Freestyle pilots crash often and repair at the field. They need a bare frame kit for a five-inch FPV quadcopter, to which they add their own motors, boards, cameras and battery. A specialist maker sells it through dealers, who want to stock as few kinds of crash spares as they can. The craft flies outdoors at about 750 g, in dust, wet grass and constant motor vibration.

The maker routes sheet, machines small metal parts and moulds rubber and plastic. Its printers run rigid plastics only, and its sheet store holds no carbon fibre.

The frame must take 2306 motors (four M3 screws on a 16 mm circle, base 24.9 mm), M3 boards on 30.5 and 20 mm squares, an M2 video unit on 25.5 or 20 mm squares, a tilting flight camera 19 or 20 mm wide, an action camera on the usual M5 finger joint, an XT60 plug with two 4.5 mm leads, one receiver aerial and two video aerials.

| Need | Target or limit |
|---|---|
| Volume | 2,000 kits a year |
| Motor diagonal | 225 mm |
| Gap between propeller discs (129.5 mm) | at least 8 mm |
| Size, to fit a backpack | 230 × 205 × 60 mm |
| Kit mass | up to 200 g |
| Each motor | 15 N pull, 0.2 N m torque |
| Rise at the motor under full pull | up to 0.25 mm |
| Battery 220 g, action camera 150 g | held at 8 g |
| Push to plug in the battery | 50 N |
| Height for the boards | at least 18 mm |
| Field repair of one broken arm | up to four frame screws touched, top left on |
| Works cost | up to €45 |

---

**Where the propellers can go**

The diagonal and the disc size almost fix the plan. With the arms at an angle θ from the crosswise axis, front and rear motors stand 225 sin θ apart. A gap of 8 mm needs 137.5 mm, so θ must be at least 37.7°. The obvious alternative is a true X at 45°. It opens the fore-and-aft gap to 30 mm, which nobody needs, and brings each disc to 14.8 mm from the centreline. My camera cage is 15.5 mm wide each side, so seen from above the disc would overlap the body. At 38° the motors stand 177.3 mm across and 138.5 mm along. The discs clear each other by 9.0 mm and stay 23.9 mm from the centreline.

**Arms that come out alone**

A one-piece X plate is light and has no joints, but one broken arm scraps it and the whole craft must be stripped. I use four separate arms, shut between a bottom and a middle plate 6 mm apart. Each has two M3 screws, driven from below into press nuts in the middle plate.

Those two screws are only 11 mm apart, a short base against a sideways blow. A small keystone in the centre has four spokes, and each arm root has a fork that slides over one. The spoke bears about 21 mm from the outer screw, so the motor's 0.2 N m puts only 0.2/0.021 ≈ 10 N on it. A third screw, under the board standoff, passes through an ear on the arm. The ear's slot is open toward the middle, so this screw is slackened and not removed.

The outline has no symmetry about the arm's axis, but its swell is bevelled above and below. One arm therefore serves all four corners, two of them turned over, and the dealer stocks one spare.

**How thick, and in what sheet**

The plates let go of the arm 38.7 mm from the centre, which leaves 73.8 mm free to the motor. With a mean width of 11 mm and a thickness of 6 mm, I = 11 × 6³/12 = 198 mm⁴. In T700 carbon laminate at 55 GPa the stiffness is 3EI/L³ ≈ 81 N/mm, so 15 N lifts the motor 0.18 mm. At 5 mm thick it would rise 0.32 mm and miss the limit. So 6 mm it is.

The store has no carbon, so the parts list calls for phenolic laminate, cut by the same router programs. At about 8 GPa the same arm gives 12 N/mm and rises 1.3 mm. The stress is low: 15 N × 59.5 mm over 11.2 × 6²/6 mm³ is 13 MPa. But scaled to failure, a phenolic arm breaks near 150 N at the motor and a carbon one near 680 N. I keep the sections sized for carbon. Kits in phenolic serve for fitting and assembly, and must not be flown. Before the kit goes to pilots, the maker has to buy in carbon sheet, at a price still to be set against the €45.

The three main plates are 2.5 mm thick. They weigh some 46 g by estimate, so 4 mm plates would add about 28 g and break the mass limit. Routing asks for inside corners of at least 0.8 mm radius, apart from small relief holes, and 0.1 mm of play a side where pieces meet.

**Nose, roof and tail**

The bottom plate runs unbroken from nose to tail and carries the camera cage. The cage must take screws in its edges, which laminate does poorly. I mill its two sides from 5 mm aluminium 7075, which leaves 1 mm of metal each side of an M3 thread. Two silicone inserts stand 20.0 mm apart, and a low cone on each closes the gap to 18.8 mm to grip a 19 mm camera. They hold its angle by friction and damp the vibration that reaches it. Some 20 mm cameras take two screws a side, and two round holes would fix them at one tilt. So the upper screw runs in an arc of 16 mm radius about the lower one, from 18° to 34°. The nose screw's thread stops the arc at one end and the cage window at the other, with at least 1.1 mm of metal left beside each.

Hexagon standoffs give 22 mm between middle and top plates. They stand in pockets 0.5 mm deep, so they cannot turn while they are screwed. The battery lies on a rubber pad on the top plate. Its 17.6 N spread over the 54 mm between standoffs gives 119 N mm, or 6 MPa in the 18.6 mm of plate left beside the windows.

The height limit keeps the action camera low. Its pivot is 7.8 mm above the top plate, and the finger slots run right through the mount's base.

The plug's ears lie between the top plate and two aluminium tail standoffs. Pushing the battery in loads metal posts, with 6 mm spacers in line between the decks below. Pulling it out loads the top plate.

**Leads and aerials**

The plug's solder cups end 8.5 mm above the middle deck. From there to the middle of the gap below is 14 mm, enough for a 4.5 mm lead to bend at three diameters, 13.5 mm. The leads go down through one window, run forward under the video unit, and rise through two slots 5.5 mm wide to the speed controller. Window and slots are chamfered on both rims. This fills the gap between the decks, so the receiver has to go on the stack or behind the camera. Motor leads run in clear covers on the arms. The video aerials clip into two slit tubes leaning back at the tail, kept short so that they stand only 6 mm behind the guards. The receiver aerial lies across the tail.

**Soft pieces and what they cost**

Guards, bumper, mounts and holders must bend and recover, so they are TPU. The printers cannot run it, so these are injection moulded. The guards, the rails and the video aerial mount have 1° of draft; the camera mount's prongs are straight and rely on the TPU's give to leave the mould. The TPU pieces take seven moulds and the silicone ones three more, the largest tooling bill in the kit. The cost aim rules out more of them. The battery pad is therefore die cut from bought grained sheet, and the wire covers are sawn from extruded profile. The video unit's rail is one shape used twice.

TPU creeps under a screw. At the bumper and the action camera mount, turned washers reach through it with a collar, so the screw clamps metal on laminate and squeezes the TPU by only 0.2 mm.

**Order of assembly**

Nuts, inserts, spacers, tail standoffs and collared washers are pressed into their pieces first. Badge, keystone, rails and aerial holder go on the bottom plate. The middle plate closes them in, the video aerial mount goes on top with the tail standoffs, and the tail screws join the decks. The arms slide in and are screwed at once. Hexagon standoffs, side plates, cage and bumper follow, then the plug, top plate and camera mount. Pad, covers and guards come last.

**Check against the brief**

- Volume: the processes suit 2,000 a year.
- Diagonal: met, 225 mm. Disc gap: met, 9.0 mm.
- Fits: met as drawn. The arm has four 3.2 mm holes on a 16 mm circle and 25.4 mm clear for the motor's base. The middle plate has 30.5 and 20 mm squares for boards, 25.5 and 20 mm for the video unit. The finger joint has 3.2 mm slots and a 5.4 mm bore.
- Size: met, 204.5 × 183 × 54 mm over guards, aerial tubes and camera prongs.
- Mass: met at 179 g in phenolic. Carbon laminate is up to about a sixth denser than phenolic; on some 108 g of sheet pieces that adds up to 18 g. The 3 g then left rests on estimates, so the limit isn't shown to be met in carbon: the mass must be worked out from the bought sheet's density, and the plates' windows widened if it is over.
- Motor pull and torque: the arm carries them, at about 15 MPa with both together; the plates round the outer screws are to be tested.
- Rise at the motor: missed in phenolic, 1.3 mm. In carbon the arm alone would bend 0.18 mm; the give of the plates that hold it comes on top and is to be tested.
- Battery at 8 g: the plate holds it; the buyer's straps are to be tested. Action camera at 8 g: sway of the soft prongs is to be tested.
- Plug push: metal posts pass it to the decks, whose tail stands out some 40 mm past the arms; to be tested.
- Board height: met, 21.4 mm over the nut flanges.
- Dust, wet grass and vibration: not shown. The screws come with thread lock; loosening and rust are to be tested. A carbon arm rings near 230 Hz, or 13,800 rpm, within the motors' range, so its shaking has to be worked out before release.
- Field repair of an arm: met on the bare kit, with two screws out and one slackened. Once boards are fitted, a long screw replaces the inner one and holds a corner of the stack, so this is to be tested on a complete craft.
- Works cost: not costed; carbon sheet, ten moulds and the milled cage must be priced against the €45 before release. The common arm, the repeated rail, the die-cut pad and the sawn covers serve it.

Three trade-offs remain. A 20 mm camera that takes two screws a side tilts only between 18° and 34°. The guards, cage sides and camera inserts come in two hands, unlike the arms. The guards also go on stiffly, at an estimated 20 to 40 N, still to be tested.

design.py (build123d, millimetres) builds the pieces and their assembly, and ends with product, the parts list, where each made piece names the folder of its shop programs. Its other words: bodies: what moves as one, the first standing still; joins: how the copies of a body hold; joints: a tree, each at 0 in the pose drawn; after: joints that move first; lifted: off the floor for this move; order: each copy with the way it comes from, and how far; show: about six seconds of the product at work; comes_out: pulls right out; carries: the load of its use; yearly: how many are made in a year; spec: the ratings, loads, sizes and flows of such a product. Part 1 of 2:

FILE: design.py
"""Frame kit for a five-inch FPV quadcopter: squashed X, 225 mm diagonal, nose toward -y."""
import itertools
import math

from build123d import *


# Outlines are lists of corners (x, y, radius). A half outline lies on +x and runs from nose to tail.

# Layers
PLATE_T = 2.5
ARM_T = 6
STACK_ROOM = 22
Z_BOTTOM = 4  # underside of the bottom plate, with the guards' feet on the floor
Z_ARM = Z_BOTTOM + PLATE_T
Z_MIDDLE = Z_ARM + ARM_T
Z_DECK = Z_MIDDLE + PLATE_T
Z_TOP = Z_DECK + STACK_ROOM
Z_ROOF = Z_TOP + PLATE_T
PLATE_CHAMFER = 0.4
CORNER = 0.8  # least inside corner in routed sheet
PLAY = 0.1  # a side, between routed pieces
DRAFT = 1  # on the tall walls of the TPU pieces
GRIP, SQUEEZE = 0.1, 0.2  # TPU is this much tighter than what it holds, and is pressed this much by a washer

# Axes and hole patterns
DIAGONAL = 225
ARM_ANGLE = 38
MOTOR_U = DIAGONAL / 2
MOTOR_CIRCLE = 16  # four M3 screws of a 2306 motor
MOTOR_RELIEF = 6
MOTOR_SEAT = 25.4  # kept clear for the 24.9 base of a 2306 motor
STACK = 30.5  # 30.5 x 30.5 M3 board stack
SMALL_STACK = 20  # 20 x 20 M3 board stack
VIDEO, SMALL_VIDEO = 25.5, 20  # M2 squares of the video unit
VIDEO_Y = 51
OUTER_SCREW_U = 32.5
POST_X, POST_Y = 13, 27
NOSE_Y, BROW_Y = -70, -35
RAIL_SCREW_X = 11.5
TAIL_X, TAIL_Y = 10.25, 74  # the ears of an XT60 panel plug
M2, M25, M3 = 2, 2.5, 3
PITCH = {M2: 0.4, M25: 0.45, M3: 0.5}
M2_HOLE, M25_HOLE, M3_HOLE = 2.2, 2.7, 3.2
COS, SIN = math.cos(math.radians(ARM_ANGLE)), math.sin(math.radians(ARM_ANGLE))


def from_arm(u, v, *radius):
    """Along and across an arm, to the frame's x and y."""
    return (u * COS - v * SIN, u * SIN + v * COS, *radius)


def to_arm(x, y, *radius):
    return (x * COS + y * SIN, y * COS - x * SIN, *radius)


def flip_x(corners):
    return [(-x, y, *rest) for x, y, *rest in reversed(corners)]


def flip_y(corners):
    return [(x, -y, *rest) for x, y, *rest in reversed(corners)]


def whole(half):
    return half + flip_x([c for c in half if c[0]])


def moved(corners, dx, dy):
    return [(x + dx, y + dy, *rest) for x, y, *rest in corners]


def pair(x, y):
    return [(x, y), (-x, y)]


def four(x, y, middle=0):
    return pair(x, middle + y) + pair(x, middle - y)


def rounded(corners):
    """The closed wire through the corners, each rounded to its radius."""
    points, edges, spans = [Vector(*c[:2]) for c in corners], [], []
    for k, corner in enumerate(corners):
        point, radius = points[k], corner[2] if len(corner) > 2 else 0
        back, ahead = (points[k - 1] - point).normalized(), (points[(k + 1) % len(points)] - point).normalized()
        half = math.radians(back.get_angle(ahead)) / 2
        spans.append((point + back * (radius / math.tan(half)), point + ahead * (radius / math.tan(half))))
        if radius:
            edges.append(Edge.make_three_point_arc(spans[k][0], point + (back + ahead).normalized() * (radius / math.sin(half) - radius), spans[k][1]))
    return Wire(edges + [Edge.make_line(spans[k - 1][1], spans[k][0]) for k in range(len(spans))])


def profiles(outlines, plane=Plane.XY):
    with BuildSketch(plane) as sketch:
        add([Face(rounded(corners)) for corners in outlines])
    return sketch.sketch


def profile(corners, plane=Plane.XY):
    return profiles([corners], plane)


MOTOR_XY = from_arm(MOTOR_U, 0)
ARM_SCREWS = four(STACK / 2, STACK / 2) + four(*from_arm(OUTER_SCREW_U, 0))
SMALL_STACK_HOLES = four(SMALL_STACK / 2, SMALL_STACK / 2)
POSTS = four(POST_X, POST_Y)
NOSE_SCREWS = pair(POST_X, NOSE_Y)
MOUNT_SCREWS = NOSE_SCREWS + pair(POST_X, BROW_Y)
RAIL_SCREWS = pair(RAIL_SCREW_X, VIDEO_Y)
TAIL_SCREWS = pair(TAIL_X, TAIL_Y)
VIDEO_HOLES = four(VIDEO / 2, VIDEO / 2, VIDEO_Y)
SMALL_VIDEO_HOLES = four(SMALL_VIDEO / 2, SMALL_VIDEO / 2, VIDEO_Y)

# Keystone and centre badge
KEY_T = 5
KEY_HALF = 7.25
KEY_WINDOW, KEY_WINDOW_R = 8, 2
SPOKE_U = 12.2
FORK_U, FORK_V = to_arm(SMALL_STACK / 2, SMALL_STACK / 2)  # the fork's end clears the small stack's screw
BADGE, BADGE_R = 12.5, 3
BADGE_FLANGE, BADGE_PILOT = 14.2, 1.5  # its pilot places the keystone until the arms are in


def at_x(x, v, radius):
    """Where the line v beside the arm's axis crosses x."""
    return (x, (v + x * SIN) / COS, radius)


def at_y(y, v, radius):
    return ((y * COS - v) / SIN, y, radius)


# Arm: x along it from the middle of the frame
WAIST_X, WAIST_Y = 22.3, 5.3
SWELL_FROM, SWELL_TO = (53, 5.6), (79, 4.8)
SWELL = (71.8, 6.7)
BEVEL_ANGLE, BEVEL_LAND = 30, 0.15
SHANK = [(*SWELL_FROM, 20), (*SWELL, 2), (*SWELL_TO, 10), (96.5, 4.3, 9), (106.8, 12, 1.5), (110.8, 8.3, 2), (114.2, 8.3, 2)]
TIP = [(11.9, -3.9, 3), (11.9, 17.4, 1.5), (8.8, 17.4, 1.5), (2.6, 12.4, 1.5), (-2.1, 11.6, 1.2)]  # from the motor's axis, in the frame's x and y
EAR_U, EAR_V = to_arm(POST_X, POST_Y)
EAR_SLOT, EAR_EDGE = 3.4, 17.2  # open toward the middle, so that the arm slides off the standoff's screw
SHOULDER = (19.5, 28.3)
ROOT_X = 6.9
LEDGE_U = 123.2  # square to the arm, for the guard's barb
TIP_WINDOW = [(117.4, 0, CORNER), (122, -3.3, CORNER), (LEDGE_U, -0.7, CORNER), (LEDGE_U, 3.7, CORNER)]
ARM_ROOT = [  # in the frame's x and y
    (*SHOULDER, 2), at_y(31.5, EAR_EDGE, 1.5), at_x(ROOT_X, EAR_EDGE, 0.6), at_x(ROOT_X, EAR_V + EAR_SLOT / 2, 0.6),
    from_arm(EAR_U + EAR_SLOT / 2, EAR_V + EAR_SLOT / 2, 1.6), from_arm(EAR_U + EAR_SLOT / 2, EAR_V - EAR_SLOT / 2, 1.6), at_x(ROOT_X, EAR_V - EAR_SLOT / 2, 1),
    (ROOT_X, 16.5, 1.5), (4, 14, 1.5), (PLAY, 14, 0.6), (PLAY, KEY_HALF + PLAY, 0.6), at_y(KEY_HALF + PLAY, FORK_V + M3_HOLE / 2, 1.5),
    from_arm(FORK_U + M3_HOLE / 2, FORK_V + M3_HOLE / 2, 1.5), from_arm(FORK_U + M3_HOLE / 2, FORK_V - M3_HOLE / 2, 1.5), at_x(KEY_HALF + PLAY, FORK_V - M3_HOLE / 2, 1.3),
    (KEY_HALF + PLAY, PLAY, 0.6), (WAIST_X, PLAY, 0.4), (WAIST_X, WAIST_Y, 2)]
ARM_OUTLINE = flip_y(SHANK)[::-1] + [to_arm(*c) for c in moved(TIP, *MOTOR_XY)] + SHANK[::-1] + [(42, 6.7, 25)] + [to_arm(*c) for c in ARM_ROOT]
MOTOR_OFFSET = MOTOR_CIRCLE / 2 * math.cos(math.radians(45))
MOTOR_HOLES = moved(four(MOTOR_OFFSET, MOTOR_OFFSET), MOTOR_U, 0)
ARM_HOLES = [(M3_HOLE, [to_arm(STACK / 2, STACK / 2), (OUTER_SCREW_U, 0), *MOTOR_HOLES])]
SPOKE_HALF = M3_HOLE / 2 - PLAY
SPOKE = [at_x(KEY_HALF, FORK_V - SPOKE_HALF, 1.1), from_arm(SPOKE_U, FORK_V - SPOKE_HALF, 0.8), from_arm(SPOKE_U, FORK_V + SPOKE_HALF, 0.8), at_y(KEY_HALF, FORK_V + SPOKE_HALF, 1.1)]

# Bottom and middle plates
LOBE = [(WAIST_X, WAIST_Y, 2), (33.6, 16.8, 2.5), (32.8, 21, 4), (27.5, 27.6, 4), (23.5, 29, 4), (*SHOULDER, 2)]
CLAMP = flip_y(LOBE) + LOBE
NOTCH_X, NOTCH_HALF = 15, 8
TAIL_HALF, TAIL_STEP, TAIL_END = 13, 69.6, 81.3
REAR_DECK = [(15.7, 30.5, 2), (17, 41.5, 1.5), (NOTCH_X, VIDEO_Y - NOTCH_HALF, 1.1), (NOTCH_X, VIDEO_Y + NOTCH_HALF, 1.1), (17, 60.5, 1.5), (15.8, TAIL_STEP, 1.5),
             (TAIL_HALF, TAIL_STEP, 1.1), (TAIL_HALF, TAIL_END, 1.5), (8, TAIL_END, 1.5), (3.5, 76.5, 1.5)]
NOSE_HALF, NOSE_EAR = 15.5, 17.4
NOSE_END = [(6.8, -71.5, 1.5), (10, -74.5, 1.5), (15, -74.5, 2), (NOSE_EAR, -72, 2), (NOSE_EAR, -67, 2), (NOSE_HALF, -64.5, 1.5)]
NOSE = NOSE_END + [(NOSE_HALF, -59, 1.1), (16.8, -57.7, 1.2), (16.8, -50.6, 1.2), (NOSE_HALF, -49.3, 1.1), (NOSE_HALF, -45, 1.5), (16.8, -42.5, 2), (16.8, -35, 5), (17.3, -29.8, 1.1)]
BOTTOM_OUTLINE = whole(NOSE + [(SHOULDER[0], -SHOULDER[1], 1.5)] + CLAMP[1:] + REAR_DECK)
MIDDLE_OUTLINE = whole([(14, -31.3, 2)] + CLAMP + REAR_DECK)
NOSE_WINDOW = whole([(5.2, -69, CORNER), (0, -64, CORNER)])
CAMERA_VENT = [(1.7, -52, CORNER), (1.7, -60, CORNER), (7.2, -66.4, CORNER), (9.5, -64, CORNER), (5.2, -59, 1), (5.2, -52, CORNER)]
TIE_SLOT = [(2, -47.9, CORNER), (5.8, -47.9, CORNER), (5.8, -46.1, CORNER), (2, -46.1, CORNER)]
CABLE_WINDOW = whole([(0, -45.2, CORNER), (2.5, -42.7, 1), (2.5, -38.3, 1), (0, -35.8, CORNER)])
LONG_VENT = [(2.4, 17.5, CORNER), (4, 16.4, CORNER), (8.7, 22, CORNER), (6.7, 24.3, 1), (6.7, 28.5, 2), (7.9, 31.5, CORNER), (4.7, 34.6, CORNER), (2.4, 32.6, CORNER)]
VIDEO_VENT = [(2, 9.2, CORNER), (2.4, 3.2, 1.2), (9.5, 1.4, CORNER), (9.5, 3.8, CORNER), (5.1, 4.9, 1.5), (4.4, 9.2, CORNER)]  # from the video unit's middle
SEAT_WINDOW = [(7.2, 9.8, CORNER), (8.6, 7.2, CORNER), (11.6, 7.4, CORNER), (12.4, 9.6, CORNER), (15, 10.6, CORNER), (15.2, 13.6, CORNER),
               (13.6, 15.3, CORNER), (10.6, 15, CORNER), (9.6, 12.6, CORNER), (7.6, 11.8, CORNER)]
TAIL_WINDOW = whole([(5.1, 66, CORNER), (5.1, 71.5, 1.2), (2, 74.3, 1.2)])
# The builder's two 12 AWG battery leads (4.5 across) bend at three diameters from the plug's cups down through PLUG_WINDOW,
# run forward between the decks, under the video unit, and rise through the two DECK_VENTs to the speed controller.
DECK_VENT = [(1.1, 15, 1), (6.6, 15, 1), (6.6, 32, 1.5), (3.5, 34, 1.5), (1.1, 34, 1)]
FRONT_DECK_VENT = [(2.4, -26, 1), (6.6, -26, 1), (6.6, -15, 1), (2.4, -15, 1)]
DECK_WINDOW = whole([(4.5, 43, 1.5), (7.6, 46, 1.5), (7.6, 56, 1.5), (4.5, 59, 1.5)])
KEYHOLE_W = 2  # joins the holes of the two video squares, which would leave a sliver between them
LEADS_HALF = 6.2
PLUG_WINDOW = whole([(LEADS_HALF, 62.5, 2), (LEADS_HALF, 74.8, 2)])
POCKET_AF, POCKET_DEPTH = 5.3, 0.5  # place the stack standoffs and keep them from turning
POCKET = [(POCKET_AF / math.sqrt(3) * math.cos(k * math.pi / 3), POCKET_AF / math.sqrt(3) * math.sin(k * math.pi / 3), CORNER) for k in range(6)]
POCKETS = [moved(POCKET, *place) for place in POSTS]
TAB_L, TAB_YS, TAB_RELIEF = 6, (-54, -38), 1.2
SIDE_T = 2
TAB_SLOTS = [place for y in TAB_YS for place in pair(POST_X, y)]
TAB_SLOT = (SIDE_T + 2 * PLAY, TAB_L + 2 * PLAY)
TAB_RELIEFS = [(x + dx, y + dy) for x, y in TAB_SLOTS for dx, dy in four(TAB_SLOT[0] / 2 - TAB_RELIEF / 4, TAB_SLOT[1] / 2 - TAB_RELIEF / 4)]


def both_sides(*windows):
    return [w for window in windows for w in (window, flip_x(window))]


def round_video(window):
    return both_sides(moved(window, 0, VIDEO_Y), moved(flip_y(window), 0, VIDEO_Y))


def square(side, radius):
    return whole([(side / 2, -side / 2, radius), (side / 2, side / 2, radius)])


BOTTOM_WINDOWS = [NOSE_WINDOW, CABLE_WINDOW, TAIL_WINDOW, square(BADGE, BADGE_R), *both_sides(CAMERA_VENT, TIE_SLOT, LONG_VENT, flip_y(LONG_VENT)), *round_video(VIDEO_VENT), *round_video(SEAT_WINDOW)]
MIDDLE_WINDOWS = [DECK_WINDOW, square(KEY_WINDOW, KEY_WINDOW_R), *both_sides(FRONT_DECK_VENT)]
LEAD_WINDOWS = [PLUG_WINDOW, *both_sides(DECK_VENT)]

# Top plate and battery pad
TOP_HALF, TOP_EAR = 14.8, 16.8
BROW = [(4.5, -66.5, 2), (11, -73.6, 2), (14.8, -73.6, 2), (TOP_EAR, -71.3, 2), (TOP_EAR, -67.5, 2)]
TOP_OUTLINE = whole(BROW + [(TOP_HALF, -63.5, 2), (TOP_HALF, -42, 2), (TOP_EAR, -38.5, 2), (TOP_EAR, -21, 2), (TOP_HALF, -18, 2), (TOP_HALF, 18, 2), (TOP_EAR, 21, 2),
                            (TOP_EAR, 33, 2), (TOP_HALF, 35.5, 2), (TOP_HALF, 68, 4), (18.5, 80.3, 2.5), (9.5, 83.6, 2), (5, 81.3, 3)])
TOP_VENTS = [(-19, -3), (1, 17), (21, 35), (39, 53)]  # from y to y
TOP_VENT_X = (2.3, 7.8)
PRONG_VENT = [(1.5, -57, 1), (5.5, -57, 1), (5.5, -47.5, 1), (1.5, -47.5, 1)]
PLUG_W, PLUG_D = 15.5, 8.1  # XT60 shroud
PLUG_CUT = (PLUG_W + 0.3, PLUG_D + 0.3)
PLUG_RELIEFS = four(PLUG_CUT[0] / 2 - TAB_RELIEF / 4, PLUG_CUT[1] / 2 - TAB_RELIEF / 4, TAIL_Y)
SINK_D = 6.2  # seats a DIN 7991 M3 head flush


def top_vent(start, end):
    inner, outer = TOP_VENT_X
    return [(inner, start, 1), (outer, start + 3, 1.5), (outer, end - 3, 1.5), (inner, end, 1)]


TOP_WINDOWS = both_sides(PRONG_VENT, *[top_vent(*span) for span in TOP_VENTS])
PAD_T, PAD_HALF = 1.5, 11.5
GRAIN_PITCH, GRAIN_W, GRAIN_DEPTH = 2, 1.4, 0.15
PAD_SIDE = [(PAD_HALF, -23.5, 5), (PAD_HALF, 18.5, 2), (9.8, 21.5, 2), (9.8, 32.5, 2), (PAD_HALF, 35.5, 2)]
PAD_OUTLINE = PAD_SIDE + [(PAD_HALF, 56, 6), (-PAD_HALF, 65.5, 4.5)] + flip_x(PAD_SIDE)

# Camera cage: profiles in y and height above the bottom plate
CAGE_T, CAGE_H = 5, Z_TOP - Z_ARM
CAGE_X = POST_X - CAGE_T / 2
CAGE_CHAMFER, WINDOW_CHAMFER = 0.7, 0.4
STRUT_Y, CAGE_END = -58.7, -31.8  # the strut rises at 45 degrees from STRUT_Y
CAGE_OUTLINE = [(-76, 0, 1.5), (STRUT_Y, 0, 1.5), (CAGE_END, CAGE_END - STRUT_Y, 1.5), (CAGE_END, CAGE_H, 1), (-76, CAGE_H, 2), (-84, 19, 3), (-84, 11.5, 3)]
CAGE_WINDOWS = [[(-52.9, 27.3, 1.6), (-57.2, 19.8, 1.6), (-48.3, 14.5, 1.6), (-39, 23.8, 1.6), (-39, 27.3, 1.6)],
                [(-58.4, 17.7, 1.6), (-66.8, 3, 1.6), (-59.8, 3, 1.6), (-50.1, 12.7, 1.6)]]
HOOP_WINDOWS = [[(-80.6, 18.9, 1.1), (-73.8, 19.8, 1.1), (-73.8, 28.4, 1.1)], [(-80.6, 11.3, 1.1), (-73.8, 1.6, 1.1), (-73.8, 10.3, 1.1)]]
HOOP_T, HOOP_Y = 3, -79  # the hoop is thinned out of the lens's view
HOOP_BEVEL_Y = -80  # its inner edge is chamfered from here forward
CAGE_THREAD, CAGE_DRILL, CAGE_THROUGH = 6, 7.5, 9.4
M3_CORE, M25_CORE = 2.5, 2.05
PIVOT, PIVOT_D = (-74.5, 15), 6  # one M2 screw a side of a 19 mm micro camera
TWIN_LOW, TWIN_PITCH, TWIN_TILTS, TWIN_D = (-69.5, 8.57), 16, (18, 26, 34), 5.2  # two M2 screws a side of a video unit's camera; the upper one swings about the lower one
TWIN_ARC = Edge.make_three_point_arc(*[Vector(TWIN_LOW[0] + TWIN_PITCH * math.sin(math.radians(tilt)), TWIN_LOW[1] + TWIN_PITCH * math.cos(math.radians(tilt))) for tilt in TWIN_TILTS])
CAMERA_W = 20  # between the inserts' flanges, for a 20 mm camera
INSERT_T, INSERT_GRIP, INSERT_LEAD = CAGE_X - CAMERA_W / 2, 0.4, 0.2
BEAD_D, BEAD_TOP_D, BEAD_H = 5.2, 3, 0.6  # a low cone round each pivot closes the gap to 18.8 and grips a 19 mm camera
INSERT_OUTLINE = [(-79.5, 19, 2.5), (-75, 9, 6), (-70, 4, 3), (-65, 4.5, 3), (-56, 21.5, 3), (-66.5, 27, 4)]
PIVOT_BOSS, TWIN_BOSS = 4.8, 4.4
GROOVE_W, GROOVE_DEPTH, GROOVE_PLAY = SIDE_T + 2 * PLAY, 1.2, 0.25  # in the strut, for the side plate's edge
SLOPE_Y = STRUT_Y - (GROOVE_DEPTH - GROOVE_PLAY) * math.sqrt(2)
SIDE_OUTLINE = [(TAB_YS[0] - TAB_L / 2, -PLATE_T, 0.3), (TAB_YS[0] + TAB_L / 2, -PLATE_T, 0.3), (TAB_YS[0] + TAB_L / 2, 0), (TAB_YS[1] - TAB_L / 2, 0),
                (TAB_YS[1] - TAB_L / 2, -PLATE_T, 0.3), (TAB_YS[1] + TAB_L / 2, -PLATE_T, 0.3),
                (TAB_YS[1] + TAB_L / 2, TAB_YS[1] + TAB_L / 2 - SLOPE_Y, 0.6), (TAB_YS[0] - TAB_L / 2, TAB_YS[0] - TAB_L / 2 - SLOPE_Y, 1)]
SIDE_RELIEFS = [(TAB_YS[0] + TAB_L / 2 + CORNER / 2, -CORNER / 2), (TAB_YS[1] - TAB_L / 2 - CORNER / 2, -CORNER / 2)]
SIDE_WINDOWS = [[(-52.6, 2.8, CORNER), (-38.6, 2.8, CORNER), (-45.6, 9.8, CORNER)], [(-37.3, 4.1, CORNER), (-37.3, 18.1, CORNER), (-44.3, 11.1, CORNER)]]

# Turned pieces
STANDOFF_L, STANDOFF_AF, STANDOFF_THREAD, THREAD_LEAD = STACK_ROOM + POCKET_DEPTH, 5, 7, 0.15
EAR_T = 3  # the plug's ears
TAIL_POST_D, TAIL_POST_L, TAIL_THREAD = 4.5, STACK_ROOM - EAR_T, 6.5
WASHER_D, WASHER_TOP_D, WASHER_H, WASHER_RIM, WASHER_FLOOR, WASHER_CUP = 8.6, 7.2, 2.2, 0.8, 0.5, 6
FLUTES, FLUTE_D, FLUTE_CIRCLE = 7, 2.2, 9.7
CUP_WASHER_D, CUP_WASHER_H = 7, 0.9
COLLAR_D = 4.8  # under each cage screw's cup washer: it reaches through the TPU, so that the screw clamps metal on laminate

# Arm guard: plans from the motor's axis, heights from the arm's underside
GUARD_X, GUARD_SKIN, GUARD_RIM, GUARD_CHAMFER = 13.6, 1.4, 1.1, 0.4
GUARD_PLAN = [(7, -7.7, 0.6), (GUARD_X, -5.4, 0.6), (GUARD_X, 17.3, 0.6), (11.7, 19.2, 0.8), (6, 19.2, 2), (2.3, 14.2, 1), (-4.2, 13, 1.2), (-3.7, 10.6, 0.6), (6.5, -5.6, 0.6)]
GUARD_SOLE_CUT = [(-6, 10.6), (4.6, 11.4, 3), (4.4, 3.8, 0.8), (11.6, 1.8, 2.5), (11.2, -3.9, 2.5), (5, -6), (-6, -6)]
GUARD_ROOF_U = MOTOR_SEAT / 2  # the roof and the rim stand back this far, outside the motor's seat
GUARD_PANEL, PANEL_H = [from_arm(GUARD_ROOF_U + 0.3, -3), (12.1, 17), (11.1, 18), (6.8, 18), from_arm(GUARD_ROOF_U + 0.3, 8.9)], 0.7
FOOT = [(4.6, -GUARD_SKIN), (6.2, -Z_ARM), (8.9, -Z_ARM), (GUARD_X, -GUARD_SKIN)]  # x and height
FOOT_SIDE = [(2.6, -GUARD_SKIN), (5, -Z_ARM), (18.3, -Z_ARM), (19.2, -GUARD_SKIN)]  # y and height
GUARD_GROOVE_R, GUARD_GROOVE_DEPTH = 1.2, 0.6
BARB_U, BARB_H, BARB_V = LEDGE_U - MOTOR_U, 0.8, (-0.3, 1.9)  # clicks into the window in the arm's tip; the soft roof lifts to let it in and out
BARB = [(BARB_U - 2.4, 0), (BARB_U - 0.9, BARB_H), (BARB_U - 0.4, BARB_H), (BARB_U, BARB_H / 2), (BARB_U, 0)]  # along the arm and height, ramped both ways

# Front bumper
BUMPER_T, BUMPER_RIM, BUMPER_FLOOR, HEAD_ROOM = 3.2, 2.3, 1.2, CUP_WASHER_D + 0.2
BUMPER_BACK = [(17.3, -62, 2), (15, -62, 1.2), (14.2, -63, 1.2), (11.8, -63, 1.5), (7.3, -67.5, 1), (1.5, -61.8, 1.5)]
BUMPER_OUTLINE = whole([(6.5, -73.6, 1.5), (9.8, -76.5, 2), (16.2, -76.5, 2), (20.3, -72.3, 2), (20.3, -65.5, 2)] + BUMPER_BACK)
BUMPER_SOLE = whole([(6.5, -71.2, 1.5), (9.8, -74.1, 2), (16.2, -74.1, 2), (19.5, -70.7, 2), (19.5, -64.6, 2)] + BUMPER_BACK)

# Action camera mount: GoPro prongs for an M5 bolt and nut
MOUNT_T, PLINTH_H = 2, 4.3
MOUNT_OUTLINE = whole(BROW + [(14, -62, 2), (14, -44, 2), (TOP_EAR, -38, 2), (TOP_EAR, -33.5, 2), (14.6, -31.2, 2), (11.2, -31.2, 2), (5, -39, 2)])
PLINTH_FOOT = whole([(4.5, -65.5), (13.6, -61.5), (13.6, -44.5), (5, -40)])
PLINTH_TOP = whole([(4.5, -61.5), (11, -60.5), (11, -45.5), (5, -44)])
HINGE_Y, HINGE_Z, HINGE_D = -52.5, 7.8, 5.4
PRONG_T, PRONG_GAP, PRONGS_HALF = 3, 3.2, 9.4
PRONG = whole([(7.8, MOUNT_T), (7.8, PLINTH_H), (6.6, 11, 5), (2.9, 14.5, 5)])
PRONG_SLOT = whole([(3.7, -1), (3.7, 0.6), (8, 4.6), (8, 16)])
NUT_AF, NUT_DEPTH = 8, 2.5  # holds an M5 nut
SPOT_FACE_D = 11  # the bolt's head or a thumb screw's shoulder seats flat on the prong

# Video unit rail, between the decks: plans from the video unit's middle
RAIL_X, RAIL_LIP = 16.3, 7.4
RAIL_PLAN = [(9.7, 2.2, 0.5), (9.7, 5, 0.5), (6, 7, 1), (6, 12.5, 1), (10.2, 17, 1), (14.5, 17.6, 1), (RAIL_X, 15.8, 0.5)]
RAIL_BOSS = [(9, 1, 0.5)]
SEAT_T, SEAT_D, SEAT_H, SEAT_HOLE_D = 2.4, 4.3, 3, 4.5  # soft posts; the unit's M2 screws, with thread lock, only nip them
LOUVRE, LOUVRE_PITCH, LOUVRE_DEPTH = [(-0.2, 0.9), (3, 0.9), (0.2, 4.9), (-3, 4.9)], 4.2, 0.8

# Receiver antenna holder: heights from the bottom plate's underside
HOLDER_X, HOLDER_Y, HOLDER_END, HOLDER_FIT = 16.2, 70, 87, 0.2
CHEEK = [(HOLDER_Y, PLATE_T), (75, PLATE_T), (77.5, 0, 1), (83.5, 0, 1.5), (85.3, 2.5, 2), (85.3, 6.5, 2), (79.5, 11, 2), (HOLDER_Y, 11)]
HOLDER_BODY = [(HOLDER_Y, PLATE_T), (81.6, PLATE_T), (82.8, 1.3), (HOLDER_END, 1.3, 0.6), (HOLDER_END, 6.5, 1), (84, PLATE_T + ARM_T), (HOLDER_Y, PLATE_T + ARM_T)]
HOLDER_BAR_X = 13.9
HOLDER_WINDOW = whole([(LEADS_HALF, HOLDER_Y - 1), (LEADS_HALF, 73.4), (2, 77.6), (2, 79.5)])
HOLDER_TONGUE = whole([(5.8, 79.5), (9, 82.9)])  # fills the notch in the bottom plate's tail
AERIAL_Y, AERIAL_Z, AERIAL_D = 80.6, 5.4, 3.8
HOLDER_GROOVES, HOLDER_GROOVE = (83.6, 85.2), (20, 0.6, 0.4)

# Video antenna mount: heights from the middle plate's top
ANTENNA_RIDGE = 8.7
ANTENNA_SIDE = [(70, 0), (80, 0), (87.8, ANTENNA_RIDGE, 1), (80.5, TAIL_POST_L), (70, TAIL_POST_L)]
ANTENNA_PLAN = whole([(8.7, 79, 0.8), (8.7, 71.4), (9.8, 70.3), (11.8, 70.3, 1.5), (15.5, 74.2, 1), (15.5, 88)])
ANTENNA_FRONT = whole([(13, 0), (16, 3), (16, 16.5), (13.5, TAIL_POST_L)])
ANTENNA_CORE, ANTENNA_CORE_H = [(10.7, 78, 1), (13.3, 78, 1), (13.3, 84, 1), (10.7, 84, 1)], 12  # hollows each cheek from below, to an even wall
TUBE_X, TUBE_Y, TUBE_Z, TUBE_TILT, TUBE_L, TUBE_D = 6.5, 91.5, 16.5, 36, 10.5, 7
TUBE_BORE, TUBE_LEAD, TUBE_SLIT = 2.8, 4, 1.2  # bored through and slit on top: a spring clip for a stalk of 3 to 3.5
COAX_HALF = 8.4  # the back wall is open under the tubes' feet, so that each coax and its plug run forward to the video unit
TUBE_WAY = (0, math.sin(math.radians(TUBE_TILT)), math.cos(math.radians(TUBE_TILT)))
MOUTHS = [Plane((x, y, TUBE_Z), x_dir=(1, 0, 0), z_dir=TUBE_WAY) for x, y in pair(TUBE_X, TUBE_Y)]
TUBE_FOOT = (TUBE_Y - TUBE_L * TUBE_WAY[1], TUBE_Z - TUBE_L * TUBE_WAY[2])
SLIT_FROM = TUBE_FOOT[0] - TUBE_D / 2 * TUBE_WAY[2]
SLIT = [TUBE_FOOT, (TUBE_Y, TUBE_Z), (TUBE_Y, 2 * TUBE_Z), (SLIT_FROM, 2 * TUBE_Z), (SLIT_FROM, TUBE_FOOT[1])]

# Wire cover
COVER_U, COVER_L, COVER_WALL = 42, 50, 0.8
COVER_SECTION = whole([(4.75, 0, 0.4), (4.75, 2.6, 1), (3.4, 4, 1)])
COVER_BORE = whole([(3.95, COVER_WALL, 0.4), (3.95, 2.3, 0.4), (3.05, 4 - COVER_WALL, 0.4)])

# Bought parts; the screws come with thread lock on them
BUTTON = {M3: (5.7, 1.65, 2), M25: (4.7, 1.4, 1.5), M2: (3.5, 1.1, 1.3)}  # head, its height, key
SINK_HEAD, SINK_RIM, SINK_KEY = 6, 0.1, 2
SPACER_D, SPACER_BORE, SPACER_EDGE = 6, 3.2, 0.2  # between the decks on the tail screws
PRESS_NUT_D, PRESS_NUT_L, PRESS_FLANGE_D, PRESS_FLANGE_T = 4.2, 2.4, 5.4, 0.6  # the first size is the hole that it asks for
INSERT_NUT_D, INSERT_NUT_L, INSERT_FLANGE_D, INSERT_FLANGE_T = 3.2, 2.2, 4.4, 0.6
KNURL = 0.06  # the teeth stand 0.25 over the hole and cut their own seat; drawn plain
PLUG_ABOVE, PLUG_BELOW, PLUG_WELL, PLUG_WALL, PLUG_KEY, PLUG_EARS = 3, 9, 8, 0.8, 2.4, 27
PIN_PITCH, PIN_D, PIN_SLIT, CUP_D, CUP_L = 7.2, 3.5, 0.4, 4.3, 4.5
PIN_COLLAR_Z, PIN_COLLAR_L = -7.5, 1.5  # moulded into the housing's floor

UP = (Align.CENTER, Align.CENTER, Align.MIN)
DOWN = (Align.CENTER, Align.CENTER, Align.MAX)


def holes(*patterns):
    """A sketch of round holes; each pattern is a diameter and its places."""
    with BuildSketch() as sketch:
        for d, places in patterns:
            with Locations(*places):
                Circle(d / 2)
    return sketch.sketch


def top_rim(part):
    return part.faces().sort_by(Axis.Z)[-1].outer_wire().edges()


def make_arm():
    run = Vector(*SWELL_TO) - Vector(*SWELL_FROM)
    reach = ARM_T / 2 * math.tan(math.radians(BEVEL_ANGLE))
    across = Plane(SWELL_FROM, x_dir=(-run.Y, run.X, 0), z_dir=run)
    with BuildPart() as bevels:
        extrude(profile([(BEVEL_LAND, ARM_T / 2), (BEVEL_LAND + reach, 0), (BEVEL_LAND, -ARM_T / 2), (ARM_T, -ARM_T / 2), (ARM_T, ARM_T / 2)], across), amount=run.length)
        mirror(about=Plane.XZ)
    with BuildPart() as arm:
        extrude(profile(ARM_OUTLINE), amount=ARM_T / 2, both=True)
        extrude(profile(TIP_WINDOW), amount=ARM_T, both=True, mode=Mode.SUBTRACT)
        extrude(holes(*ARM_HOLES, (MOTOR_RELIEF, [(MOTOR_U, 0)])), amount=ARM_T, both=True, mode=Mode.SUBTRACT)
        add(bevels.part, mode=Mode.SUBTRACT)
    return arm.part


BOTTOM_HOLES = [(M3_HOLE, ARM_SCREWS + SMALL_STACK_HOLES + POSTS + NOSE_SCREWS), (M25_HOLE, TAIL_SCREWS), (M2_HOLE, RAIL_SCREWS), (TAB_RELIEF, TAB_RELIEFS)]
MIDDLE_HOLES = [(M3_HOLE, SMALL_STACK_HOLES + POSTS), (M25_HOLE, TAIL_SCREWS), (M2_HOLE, SMALL_VIDEO_HOLES), (SEAT_HOLE_D, VIDEO_HOLES)]
MIDDLE_SEATS = [(PRESS_NUT_D, ARM_SCREWS), (INSERT_NUT_D, RAIL_SCREWS)]
TOP_HOLES = [(M3_HOLE, MOUNT_SCREWS + POSTS), (M25_HOLE, TAIL_SCREWS), (TAB_RELIEF, PLUG_RELIEFS)]


def make_bottom_plate():
    with BuildPart() as plate:
        extrude(profile(BOTTOM_OUTLINE), amount=PLATE_T)
        chamfer(plate.faces().sort_by(Axis.Z)[0].outer_wire().edges(), PLATE_CHAMFER)
        extrude(profiles(BOTTOM_WINDOWS), amount=PLATE_T, mode=Mode.SUBTRACT)
        with BuildSketch():
            with Locations(*TAB_SLOTS):
                Rectangle(*TAB_SLOT)
        extrude(amount=PLATE_T, mode=Mode.SUBTRACT)
        extrude(holes(*BOTTOM_HOLES), amount=PLATE_T, mode=Mode.SUBTRACT)
    return plate.part


def make_middle_plate():
    with BuildPart() as plate:
        extrude(profile(MIDDLE_OUTLINE), amount=PLATE_T)
        chamfer(top_rim(plate), PLATE_CHAMFER)
        extrude(profiles(LEAD_WINDOWS), amount=PLATE_T, mode=Mode.SUBTRACT)
        chamfer([edge for face in plate.faces().filter_by(Plane.XY) for wire in face.inner_wires() for edge in wire.edges()], PLATE_CHAMFER)  # both rims, to spare the leads
        extrude(profiles(POCKETS, Plane.XY.offset(PLATE_T)), amount=-POCKET_DEPTH, mode=Mode.SUBTRACT)
        extrude(profiles(MIDDLE_WINDOWS), amount=PLATE_T, mode=Mode.SUBTRACT)
        extrude(holes(*MIDDLE_HOLES, *MIDDLE_SEATS), amount=PLATE_T, mode=Mode.SUBTRACT)
        with BuildSketch():
            for small, large in zip(SMALL_VIDEO_HOLES, VIDEO_HOLES):
                SlotArc(Edge.make_line(small, large), KEYHOLE_W)
        extrude(amount=PLATE_T, mode=Mode.SUBTRACT)
    return plate.part


def make_top_plate():
    with BuildPart() as plate:
        extrude(profile(TOP_OUTLINE), amount=PLATE_T)
        chamfer(plate.faces().filter_by(Plane.XY).edges(), PLATE_CHAMFER)  # both rims, to spare the battery straps
        extrude(profiles(TOP_WINDOWS), amount=PLATE_T, mode=Mode.SUBTRACT)
        with BuildSketch():
            with Locations((0, TAIL_Y)):
                Rectangle(*PLUG_CUT)
        extrude(amount=PLATE_T, mode=Mode.SUBTRACT)
        extrude(holes(*TOP_HOLES), amount=PLATE_T, mode=Mode.SUBTRACT)
        with Locations(*above(POSTS, PLATE_T)):
            CounterSinkHole(M3_HOLE / 2, SINK_D / 2, counter_sink_angle=90)
    return plate.part


KEY_OUTLINE = whole(flip_y(SPOKE) + SPOKE)


def make_keystone():
    with BuildPart() as keystone:
        extrude(profile(KEY_OUTLINE), amount=KEY_T)
        extrude(profile(square(KEY_WINDOW, KEY_WINDOW_R)), amount=KEY_T, mode=Mode.SUBTRACT)
    return keystone.part


def make_centre_badge():
    with BuildPart() as badge:
        extrude(profile(square(BADGE_FLANGE, BADGE_R)), amount=ARM_T - KEY_T)
        extrude(profile(square(BADGE - 2 * PLAY, BADGE_R)), amount=-PLATE_T)
        extrude(profile(square(KEY_WINDOW - 2 * PLAY, KEY_WINDOW_R), Plane.XY.offset(ARM_T - KEY_T)), amount=BADGE_PILOT, taper=10)
    return badge.part


def make_side_plate():
    with BuildPart() as plate:
        extrude(profile(SIDE_OUTLINE), amount=SIDE_T)
        extrude(profiles(SIDE_WINDOWS), amount=SIDE_T, mode=Mode.SUBTRACT)
        extrude(holes((2 * CORNER, SIDE_RELIEFS)), amount=SIDE_T, mode=Mode.SUBTRACT)
    return plate.part


def make_left_cage_plate():
    """Lies on its inner face: x along the frame, y up, z outward."""
    thinned = CAGE_T - HOOP_T
    with BuildPart() as hoop_bevel:
        extrude(profile([(HOOP_BEVEL_Y, 0), (HOOP_BEVEL_Y, CAGE_H), (HOOP_Y - 10, CAGE_H), (HOOP_Y - 10, 0)]), amount=thinned + WINDOW_CHAMFER)
        extrude(profile(CAGE_OUTLINE, Plane.XY.offset(thinned + WINDOW_CHAMFER)), amount=-2 * WINDOW_CHAMFER, taper=45, mode=Mode.SUBTRACT)
    with BuildPart() as cage:
        extrude(profile(CAGE_OUTLINE), amount=CAGE_T)
        extrude(profiles(CAGE_WINDOWS), amount=CAGE_T, mode=Mode.SUBTRACT)
        outer_face = cage.faces().sort_by(Axis.Z)[-1]
        chamfer([edge for wire in outer_face.inner_wires() for edge in wire.edges()], WINDOW_CHAMFER)
        chamfer(top_rim(cage), CAGE_CHAMFER)
        extrude(profiles(HOOP_WINDOWS), amount=CAGE_T, mode=Mode.SUBTRACT)
        with BuildSketch():
            with Locations(PIVOT):
                Circle(PIVOT_D / 2)
            with Locations(TWIN_LOW):
                Circle(TWIN_D / 2)
            SlotArc(TWIN_ARC, TWIN_D)
        extrude(amount=CAGE_T, mode=Mode.SUBTRACT)
        extrude(profile([(HOOP_Y + thinned, 0), (HOOP_Y, thinned), (HOOP_Y - 10, thinned), (HOOP_Y - 10, 0)], Plane.XZ), amount=-CAGE_H, mode=Mode.SUBTRACT)
        add(hoop_bevel.part, mode=Mode.SUBTRACT)
        with Locations(Location((STRUT_Y, 0, CAGE_T / 2), (0, 0, 45))):
            Box(3 * CAGE_H, 2 * GROOVE_DEPTH, GROOVE_W, mode=Mode.SUBTRACT)
        with Locations(Plane((NOSE_Y, CAGE_H, CAGE_T / 2), z_dir=(0, 1, 0))):
            Hole(M3 / 2, CAGE_THREAD)
            Hole(M3_CORE / 2, CAGE_DRILL)
        with Locations(Plane((BROW_Y, CAGE_H, CAGE_T / 2), z_dir=(0, 1, 0))):
            Hole(M3 / 2, CAGE_THROUGH)
        with Locations(Plane((NOSE_Y, 0, CAGE_T / 2), z_dir=(0, -1, 0))):
            Hole(M3 / 2, CAGE_THROUGH)
    return cage.part


def make_right_cage_plate():
    with BuildPart() as cage:
        add(mirror(make_left_cage_plate(), about=Plane.XY, mode=Mode.PRIVATE))
    return cage.part


def make_left_camera_insert():
    """In the cage plate's coordinates."""
    with BuildPart() as insert:
        extrude(profile(INSERT_OUTLINE), amount=-INSERT_T)
        chamfer(insert.faces().sort_by(Axis.Z)[0].edges(), INSERT_LEAD)
        with Locations((*PIVOT, -INSERT_T)):
            Cone(BEAD_TOP_D / 2, BEAD_D / 2, BEAD_H, align=DOWN)
        extrude(holes((PIVOT_D + INSERT_GRIP, [PIVOT])), amount=PIVOT_BOSS)
        extrude(holes((TWIN_D + INSERT_GRIP, [TWIN_LOW])), amount=TWIN_BOSS)
        with BuildSketch():
            SlotArc(TWIN_ARC, TWIN_D + INSERT_GRIP)
        extrude(amount=TWIN_BOSS)
        extrude(holes((M2, [PIVOT, TWIN_LOW])), amount=CAGE_T, both=True, mode=Mode.SUBTRACT)
        with BuildSketch():
            SlotArc(TWIN_ARC, M2)
        extrude(amount=CAGE_T, both=True, mode=Mode.SUBTRACT)
    return insert.part


def make_right_camera_insert():
    with BuildPart() as insert:
        add(mirror(make_left_camera_insert(), about=Plane.XY, mode=Mode.PRIVATE))
    return insert.part


def tapped_both_ends(d, core, length, depth):
    """Half the section of a standoff's bore."""
    end = [(d / 2 + THREAD_LEAD, 0), (d / 2, THREAD_LEAD), (d / 2, depth), (core / 2, depth)]
    return profile([(0, 0)] + end + moved(flip_y(end), 0, length) + [(0, length)], Plane.XZ)


def make_stack_standoff():
    with BuildPart() as standoff:
        with BuildSketch():
            RegularPolygon(STANDOFF_AF / 2, 6, major_radius=False)
        extrude(amount=STANDOFF_L)
        revolve(tapped_both_ends(M3, M3_CORE, STANDOFF_L, STANDOFF_THREAD), Axis.Z, mode=Mode.SUBTRACT)
    return standoff.part


def make_tail_standoff():
    with BuildPart() as standoff:
        Cylinder(TAIL_POST_D / 2, TAIL_POST_L, align=UP)
        revolve(tapped_both_ends(M25, M25_CORE, TAIL_POST_L, TAIL_THREAD), Axis.Z, mode=Mode.SUBTRACT)
    return standoff.part


def make_scalloped_washer():
    section = [(M3_HOLE / 2, 0), (WASHER_D / 2, 0), (WASHER_D / 2, WASHER_RIM), (WASHER_TOP_D / 2, WASHER_H), (WASHER_CUP / 2, WASHER_H), (WASHER_CUP / 2, WASHER_FLOOR), (M3_HOLE / 2, WASHER_FLOOR)]
    with BuildPart() as washer:
        revolve(profile(section, Plane.XZ), Axis.Z)
        with PolarLocations(FLUTE_CIRCLE / 2, FLUTES):
            Hole(FLUTE_D / 2)
    return washer.part


def make_cup_washer(floor):
    """Its collar stands on z = 0 and reaches through a TPU floor of that thickness."""
    collar = floor - SQUEEZE
    with BuildPart() as washer:
        Cylinder(COLLAR_D / 2, collar, align=UP)
        with Locations((0, 0, collar)):
            Cylinder(CUP_WASHER_D / 2, CUP_WASHER_H, align=UP)
        with Locations((0, 0, collar + CUP_WASHER_H)):
            CounterBoreHole(M3_HOLE / 2, WASHER_CUP / 2, CUP_WASHER_H - WASHER_FLOOR)
    return washer.part


def make_mount_washer():
    return make_cup_washer(MOUNT_T)


def make_bumper_washer():
    return make_cup_washer(BUMPER_FLOOR)


def make_arm_guard():
    """For the left rear and right front arms."""
    roof, top = ARM_T - GRIP, ARM_T + GUARD_RIM
    with BuildSketch() as pad:
        add(profile([from_arm(u - MOTOR_U, v, r) for u, v, r in ARM_OUTLINE]))
        offset(amount=-GRIP)
    with BuildSketch(Plane.XY.offset(roof)) as motor_room:
        add(pad.sketch)
        with Locations(Rot(0, 0, ARM_ANGLE) * Pos(GUARD_ROOF_U + GRIP, 0)):
            Rectangle(40, 40, align=(Align.MAX, Align.CENTER), mode=Mode.INTERSECT)
        Circle(MOTOR_SEAT / 2)
    with BuildPart() as underside:
        extrude(profile(FOOT, Plane.XZ), amount=-30)
        extrude(profile(FOOT_SIDE, Plane.YZ), amount=30, mode=Mode.INTERSECT)
        Box(50, 50, GUARD_SKIN, align=DOWN)
        extrude(profile(GUARD_PLAN), amount=-Z_ARM, taper=DRAFT, mode=Mode.INTERSECT)
        extrude(profile(GUARD_SOLE_CUT), amount=-Z_ARM, mode=Mode.SUBTRACT)
    with BuildPart() as guard:
        extrude(profile(GUARD_PLAN), amount=top, taper=DRAFT)
        chamfer(top_rim(guard), GUARD_CHAMFER)
        extrude(profile(GUARD_PANEL, Plane.XY.offset(top)), amount=PANEL_H, taper=45)
        extrude(pad.sketch, amount=roof, mode=Mode.SUBTRACT)
        extrude(motor_room.sketch, amount=ARM_T, mode=Mode.SUBTRACT)
        add(underside.part)
        extrude(profile(BARB, Plane(from_arm(0, BARB_V[1]), x_dir=(COS, SIN, 0), z_dir=(SIN, -COS, 0))), amount=BARB_V[1] - BARB_V[0], dir=(SIN, -COS, 0))
        with Locations(Location((GUARD_X + GUARD_GROOVE_R - GUARD_GROOVE_DEPTH, 0, ARM_T / 2), (90, 0, 0))):
            Cylinder(GUARD_GROOVE_R, 50, mode=Mode.SUBTRACT)
    return guard.part


def make_mirrored_arm_guard():
    with BuildPart() as guard:
        add(mirror(make_arm_guard(), about=Plane.XZ, mode=Mode.PRIVATE))
    return guard.part


def make_front_bumper():
    with BuildSketch() as nose:
        add(profile(whole(NOSE_END + [(NOSE_HALF, -50)])))
        offset(amount=HOLDER_FIT)
    with BuildPart() as bumper:
        loft([profile(BUMPER_SOLE, Plane.XY.offset(-BUMPER_T)), profile(BUMPER_OUTLINE)], ruled=True)
        extrude(profile(BUMPER_OUTLINE), amount=BUMPER_RIM)
        extrude(nose.sketch, amount=BUMPER_RIM, mode=Mode.SUBTRACT)
        extrude(profile(NOSE_WINDOW), amount=-BUMPER_T, mode=Mode.SUBTRACT)
        with Locations(*[Plane((x, y, -BUMPER_T), z_dir=(0, 0, -1)) for x, y in NOSE_SCREWS]):
            CounterBoreHole((COLLAR_D - GRIP) / 2, HEAD_ROOM / 2, BUMPER_T - BUMPER_FLOOR)
    return bumper.part


def make_action_camera_mount():
    with BuildPart() as mount:
        extrude(profile(MOUNT_OUTLINE), amount=MOUNT_T)
        loft([profile(PLINTH_FOOT, Plane.XY.offset(MOUNT_T)), profile(PLINTH_TOP, Plane.XY.offset(PLINTH_H))], ruled=True)
        extrude(profile(moved(PRONG, HINGE_Y, 0), Plane.YZ), amount=PRONGS_HALF, both=True)
        for x in (PRONG_T / 2, -PRONG_T / 2 - PRONG_GAP):
            extrude(profile(moved(PRONG_SLOT, HINGE_Y, 0), Plane.YZ.offset(x)), amount=PRONG_GAP, mode=Mode.SUBTRACT)
        with BuildSketch(Plane.YZ):
            with Locations((HINGE_Y, HINGE_Z)):
                Circle(HINGE_D / 2)
        extrude(amount=TOP_EAR, both=True, mode=Mode.SUBTRACT)
        with BuildSketch(Plane.YZ.offset(PRONGS_HALF - NUT_DEPTH)):
            with Locations((HINGE_Y, HINGE_Z)):
                RegularPolygon(NUT_AF / 2, 6, major_radius=False)
        extrude(amount=TOP_EAR, mode=Mode.SUBTRACT)
        with BuildSketch(Plane.YZ.offset(-PRONGS_HALF)):
            with Locations((HINGE_Y, HINGE_Z)):
                Circle(SPOT_FACE_D / 2)
        extrude(amount=-TOP_EAR, mode=Mode.SUBTRACT)
        extrude(holes((COLLAR_D - GRIP, MOUNT_SCREWS)), amount=MOUNT_T, mode=Mode.SUBTRACT)
    return mount.part

def make_video_unit_rail():
    side = (RAIL_BOSS + RAIL_PLAN)[::-1]
    with BuildPart() as rail:
        extrude(profile(side + flip_y(side)), amount=ARM_T, taper=DRAFT)
        extrude(profile([(NOTCH_X + HOLDER_FIT, -RAIL_LIP), (RAIL_X, -RAIL_LIP), (RAIL_X, RAIL_LIP), (NOTCH_X + HOLDER_FIT, RAIL_LIP)]), amount=-PLATE_T)
        for pocket in (SEAT_WINDOW, flip_y(SEAT_WINDOW)):
            extrude(profile(pocket), amount=ARM_T - SEAT_T, taper=DRAFT, mode=Mode.SUBTRACT)
        with BuildSketch(Plane.XY.offset(ARM_T)):
            with Locations((VIDEO / 2, VIDEO / 2), (VIDEO / 2, -VIDEO / 2)):
                Circle(SEAT_D / 2)
        extrude(amount=PLATE_T + SEAT_H, taper=DRAFT)
        with Locations(*[(side / 2, way * side / 2) for side in (VIDEO, SMALL_VIDEO) for way in (1, -1)], (RAIL_SCREW_X, 0)):
            Hole(M2_HOLE / 2)
        for k in (-1, 0, 1):
            extrude(profile(moved(LOUVRE, k * LOUVRE_PITCH, 0), Plane.YZ.offset(RAIL_X)), amount=-LOUVRE_DEPTH, mode=Mode.SUBTRACT)
    return rail.part


def make_receiver_antenna_holder():
    cheek_x = TAIL_X + SPACER_D / 2 + GRIP
    with BuildPart() as holder:
        extrude(profile(CHEEK, Plane.YZ.offset(cheek_x)), amount=HOLDER_X - cheek_x)
        mirror(about=Plane.YZ)
        extrude(profile(HOLDER_BODY, Plane.YZ), amount=HOLDER_BAR_X, both=True)
        extrude(profile(HOLDER_TONGUE, Plane.XY.offset(PLATE_T)), amount=HOLDER_BODY[2][1] - PLATE_T)
        extrude(profile(HOLDER_WINDOW), amount=Z_DECK, mode=Mode.SUBTRACT)
        with Locations(Plane((0, AERIAL_Y, AERIAL_Z), z_dir=(1, 0, 0))):
            Hole(AERIAL_D / 2)
        with Locations(*[(0, y, HOLDER_BODY[2][1]) for y in HOLDER_GROOVES]):
            Box(*HOLDER_GROOVE, align=UP, mode=Mode.SUBTRACT)
        with Locations(*TAIL_SCREWS):
            Hole((SPACER_D - GRIP) / 2)
    return holder.part


def make_video_antenna_mount(bored=True):
    with BuildPart() as mount:
        extrude(profile(ANTENNA_PLAN, Plane.XY.offset(ANTENNA_RIDGE)), amount=TAIL_POST_L, both=True, taper=DRAFT)
        extrude(profile(ANTENNA_SIDE, Plane.YZ), amount=HOLDER_X, both=True, mode=Mode.INTERSECT)
        extrude(profile(ANTENNA_FRONT, Plane.XZ), amount=-100, mode=Mode.INTERSECT)
        with Locations(*TAIL_SCREWS):
            Hole((TAIL_POST_D - GRIP) / 2)
        extrude(profiles(both_sides(ANTENNA_CORE)), amount=ANTENNA_CORE_H, taper=DRAFT, mode=Mode.SUBTRACT)
        with Locations(*MOUTHS):
            Cylinder(TUBE_D / 2, TUBE_L, align=DOWN)
            if bored:
                CounterSinkHole(TUBE_BORE / 2, TUBE_LEAD / 2, TUBE_L, counter_sink_angle=90)
        for mouth in MOUTHS:
            extrude(profile(SLIT, Plane.YZ.offset(mouth.origin.X)), amount=TUBE_SLIT / 2, both=True, mode=Mode.SUBTRACT)
        with Locations(Plane((0, *TUBE_FOOT), x_dir=(1, 0, 0), z_dir=TUBE_WAY)):
            Box(2 * COAX_HALF, 2 * TUBE_L, 2 * TUBE_L, align=DOWN, mode=Mode.SUBTRACT)
    return mount.part


def make_wire_cover():
    with BuildPart() as cover:
        extrude(profile(COVER_SECTION, Plane.YZ), amount=COVER_L)
        extrude(profile(COVER_BORE, Plane.YZ), amount=COVER_L, mode=Mode.SUBTRACT)
    return cover.part


def make_battery_pad():
    reach = max(y for _, y, _ in PAD_OUTLINE)
    count = round(reach / GRAIN_PITCH)
    groove = [(-GRAIN_W, PAD_T + GRAIN_DEPTH), (0, PAD_T - GRAIN_DEPTH), (GRAIN_W, PAD_T + GRAIN_DEPTH)]
    with BuildPart() as pad:
        extrude(profile(PAD_OUTLINE), amount=PAD_T)
        for turn, first in itertools.product((45, -45), (0, 1)):
            grooves = [moved(groove, k * GRAIN_PITCH, 0) for k in range(first - count, count, 2)]
            extrude(profiles(grooves, Plane.XZ.rotated((0, 0, turn))), amount=reach, both=True, mode=Mode.SUBTRACT)
    return pad.part


def make_button_screw(d, length):
    head, high, key = BUTTON[d]
    with BuildPart() as screw:
        with BuildSketch(Plane.XZ):
            with BuildLine():
                Polyline((0.2 * head, high), (0, high), (0, -length), (0.38 * d, -length), (d / 2, 0.12 * d - length), (d / 2, 0), (head / 2, 0), (head / 2, 0.15 * high))
                RadiusArc((head / 2, 0.15 * high), (0.2 * head, high), -0.62 * head)
            make_face()
        revolve(axis=Axis.Z)
        with BuildSketch(Plane.XY.offset(high)):
            RegularPolygon(key / 2, 6, major_radius=False)
        extrude(amount=-0.65 * high, mode=Mode.SUBTRACT)
    return screw.part


def make_countersunk_screw(length):
    cone = SINK_RIM + (SINK_HEAD - M3) / 2
    with BuildPart() as screw:
        revolve(profile([(0, 0), (0, -length), (0.4 * M3, -length), (M3 / 2, 0.1 * M3 - length), (M3 / 2, -cone), (SINK_HEAD / 2, -SINK_RIM), (SINK_HEAD / 2, 0)], Plane.XZ), Axis.Z)
        with BuildSketch():
            RegularPolygon(SINK_KEY / 2, 6, major_radius=False)
        extrude(amount=-1.2, mode=Mode.SUBTRACT)
    return screw.part


def make_tail_spacer():
    with BuildPart() as spacer:
        Cylinder(SPACER_D / 2, ARM_T, align=UP)
        chamfer(spacer.edges().filter_by(GeomType.CIRCLE), SPACER_EDGE)
        Hole(SPACER_BORE / 2)
    return spacer.part


def make_press_nut():
    with BuildPart() as nut:
        Cylinder(PRESS_FLANGE_D / 2, PRESS_FLANGE_T, align=UP)
        Cylinder((PRESS_NUT_D + KNURL) / 2, PRESS_NUT_L, align=DOWN)
        Hole(M3 / 2)
    return nut.part


def make_insert_nut():
    with BuildPart() as nut:
        Cylinder(INSERT_FLANGE_D / 2, INSERT_FLANGE_T, align=UP)
        Cylinder((INSERT_NUT_D + KNURL) / 2, INSERT_NUT_L, align=DOWN)
        Hole(M2 / 2)
    return nut.part


def plug_section(inset):
    """The XT60's keyed section: square at plus, two corners cut at minus."""
    w, d, key = PLUG_W / 2 - inset, PLUG_D / 2 - inset, PLUG_KEY - 0.6 * inset
    return [(w, -d, 0.3), (w, d, 0.3), (key - w, d, 1), (-w, d - key, 1), (-w, key - d, 1), (key - w, -d, 1)]


def make_plug_housing():
    """z = 0 is the face of its ears that bears on the top plate."""
    with BuildPart() as housing:
        extrude(profile(plug_section(0), Plane.XY.offset(PLUG_ABOVE)), amount=-PLUG_ABOVE - PLUG_BELOW)
        with BuildSketch():
            SlotOverall(PLUG_EARS, PLUG_D)
        extrude(amount=-EAR_T)
        extrude(profile(plug_section(PLUG_WALL), Plane.XY.offset(PLUG_ABOVE)), amount=-PLUG_WELL, mode=Mode.SUBTRACT)
        extrude(holes((M25_HOLE, pair(TAIL_X, 0)), (PIN_D, pair(PIN_PITCH / 2, 0))), amount=-PLUG_BELOW, mode=Mode.SUBTRACT)
        with Locations(*above(pair(PIN_PITCH / 2, 0), PIN_COLLAR_Z)):
            Cylinder(CUP_D / 2, PIN_COLLAR_L, align=UP, mode=Mode.SUBTRACT)
    return housing.part


def make_plug_pin():
    tip = PLUG_ABOVE - 0.2
    with BuildPart() as pin:
        revolve(profile([(0, tip), (0, -PLUG_BELOW - 1), (PIN_D / 2, -PLUG_BELOW - 1), (PIN_D / 2, -PLUG_BELOW - CUP_L), (CUP_D / 2, -PLUG_BELOW - CUP_L),
                         (CUP_D / 2, -PLUG_BELOW), (PIN_D / 2, -PLUG_BELOW), (PIN_D / 2, tip, 1.2)], Plane.XZ), Axis.Z)
        with Locations((0, 0, PIN_COLLAR_Z)):
            Cylinder(CUP_D / 2, PIN_COLLAR_L, align=UP)
        with Locations((0, 0, tip)):
            Box(PIN_D, PIN_SLIT, 5, align=DOWN, mode=Mode.SUBTRACT)
            Box(PIN_SLIT, PIN_D, 5, align=DOWN, mode=Mode.SUBTRACT)
    return pin.part


def above(places, z):
    return [Location((x, y, z)) for x, y in places]


def below(places, z):
    return [Location((x, y, z), (180, 0, 0)) for x, y in places]


def upright(x):
    """Stands a profile that is drawn in y and height on the bottom plate."""
    return Plane.YZ.offset(x).location * Pos(0, Z_ARM)


ARM_HEADINGS = [ARM_ANGLE, 180 + ARM_ANGLE, -ARM_ANGLE, 180 - ARM_ANGLE]  # left rear, right front, left front, right rear

if __name__ == "__main__":
    arm, cover, guard, mirrored_guard = make_arm(), make_wire_cover(), make_arm_guard(), make_mirrored_arm_guard()
    side_plate, rail, standoff, tail_standoff = make_side_plate(), make_video_unit_rail(), make_stack_standoff(), make_tail_standoff()
    washer, mount_washer, bumper_washer, spacer = make_scalloped_washer(), make_mount_washer(), make_bumper_washer(), make_tail_spacer()
    press_nut, insert_nut, pin = make_press_nut(), make_insert_nut(), make_plug_pin()
    m3x8, m3x10, m3x12, m3x16 = (make_button_screw(M3, length) for length in (8, 10, 12, 16))
    m25x10, m25x16, m2x12, flush_screw = make_button_screw(M25, 10), make_button_screw(M25, 16), make_button_screw(M2, 12), make_countersunk_screw(8)
    assembly = Compound(children=[
        Location((0, 0, Z_BOTTOM)) * make_bottom_plate(),  # Bottom plate-1
        Location((0, 0, Z_MIDDLE)) * make_middle_plate(),  # Middle plate-1
        Location((0, 0, Z_TOP)) * make_top_plate(),  # Top plate-1
        *[Location((0, 0, Z_ARM + ARM_T / 2), (over, 0, ARM_ANGLE + turn)) * arm for over in (0, 180) for turn in (0, 180)],  # Arm
        Location((0, 0, Z_MIDDLE - KEY_T)) * make_keystone(),  # Keystone-1
        Location((0, 0, Z_ARM)) * make_centre_badge(),  # Centre badge-1
        *[upright(x - SIDE_T / 2) * side_plate for x in (POST_X, -POST_X)],  # Side plate
        upright(CAGE_X) * make_left_cage_plate(),  # Left cage plate-1
        upright(-CAGE_X) * make_right_cage_plate(),  # Right cage plate-1
        upright(CAGE_X) * make_left_camera_insert(),  # Left camera insert-1
        upright(-CAGE_X) * make_right_camera_insert(),  # Right camera insert-1
        *[place * standoff for place in above(POSTS, Z_DECK - POCKET_DEPTH)],  # Stack standoff
        *[place * tail_standoff for place in above(TAIL_SCREWS, Z_DECK)],  # Tail standoff
        *[place * spacer for place in above(TAIL_SCREWS, Z_ARM)],  # Tail spacer
        *[Rot(0, 0, turn) * Pos(*MOTOR_XY, Z_ARM) * guard for turn in (0, 180)],  # Arm guard
        *[Rot(0, 0, turn) * Pos(MOTOR_XY[0], -MOTOR_XY[1], Z_ARM) * mirrored_guard for turn in (0, 180)],  # Mirrored arm guard
        *[Rot(0, 0, heading) * Pos(COVER_U, 0, Z_MIDDLE) * cover for heading in ARM_HEADINGS],  # Wire cover
        Location((0, 0, Z_BOTTOM)) * make_front_bumper(),  # Front bumper-1
        Location((0, 0, Z_ROOF)) * make_action_camera_mount(),  # Action camera mount-1
        *[Location((0, VIDEO_Y, Z_ARM), (0, 0, turn)) * rail for turn in (0, 180)],  # Video unit rail
        Location((0, 0, Z_BOTTOM)) * make_receiver_antenna_holder(),  # Receiver antenna holder-1
        Location((0, 0, Z_DECK)) * make_video_antenna_mount(),  # Video antenna mount-1
        Location((0, 0, Z_ROOF)) * make_battery_pad(),  # Battery pad-1
        Location((0, TAIL_Y, Z_TOP)) * make_plug_housing(),  # Plug housing-1
        *[place * pin for place in above(pair(PIN_PITCH / 2, TAIL_Y), Z_TOP)],  # Plug pin
        *[place * press_nut for place in above(ARM_SCREWS, Z_DECK)],  # Press nut
        *[place * insert_nut for place in above(RAIL_SCREWS, Z_DECK)],  # Insert nut
        *[place * washer for place in below(ARM_SCREWS, Z_BOTTOM)],  # Scalloped washer
        *[place * m3x12 for place in below(ARM_SCREWS[:4], Z_BOTTOM - WASHER_FLOOR)],  # Inner arm screw
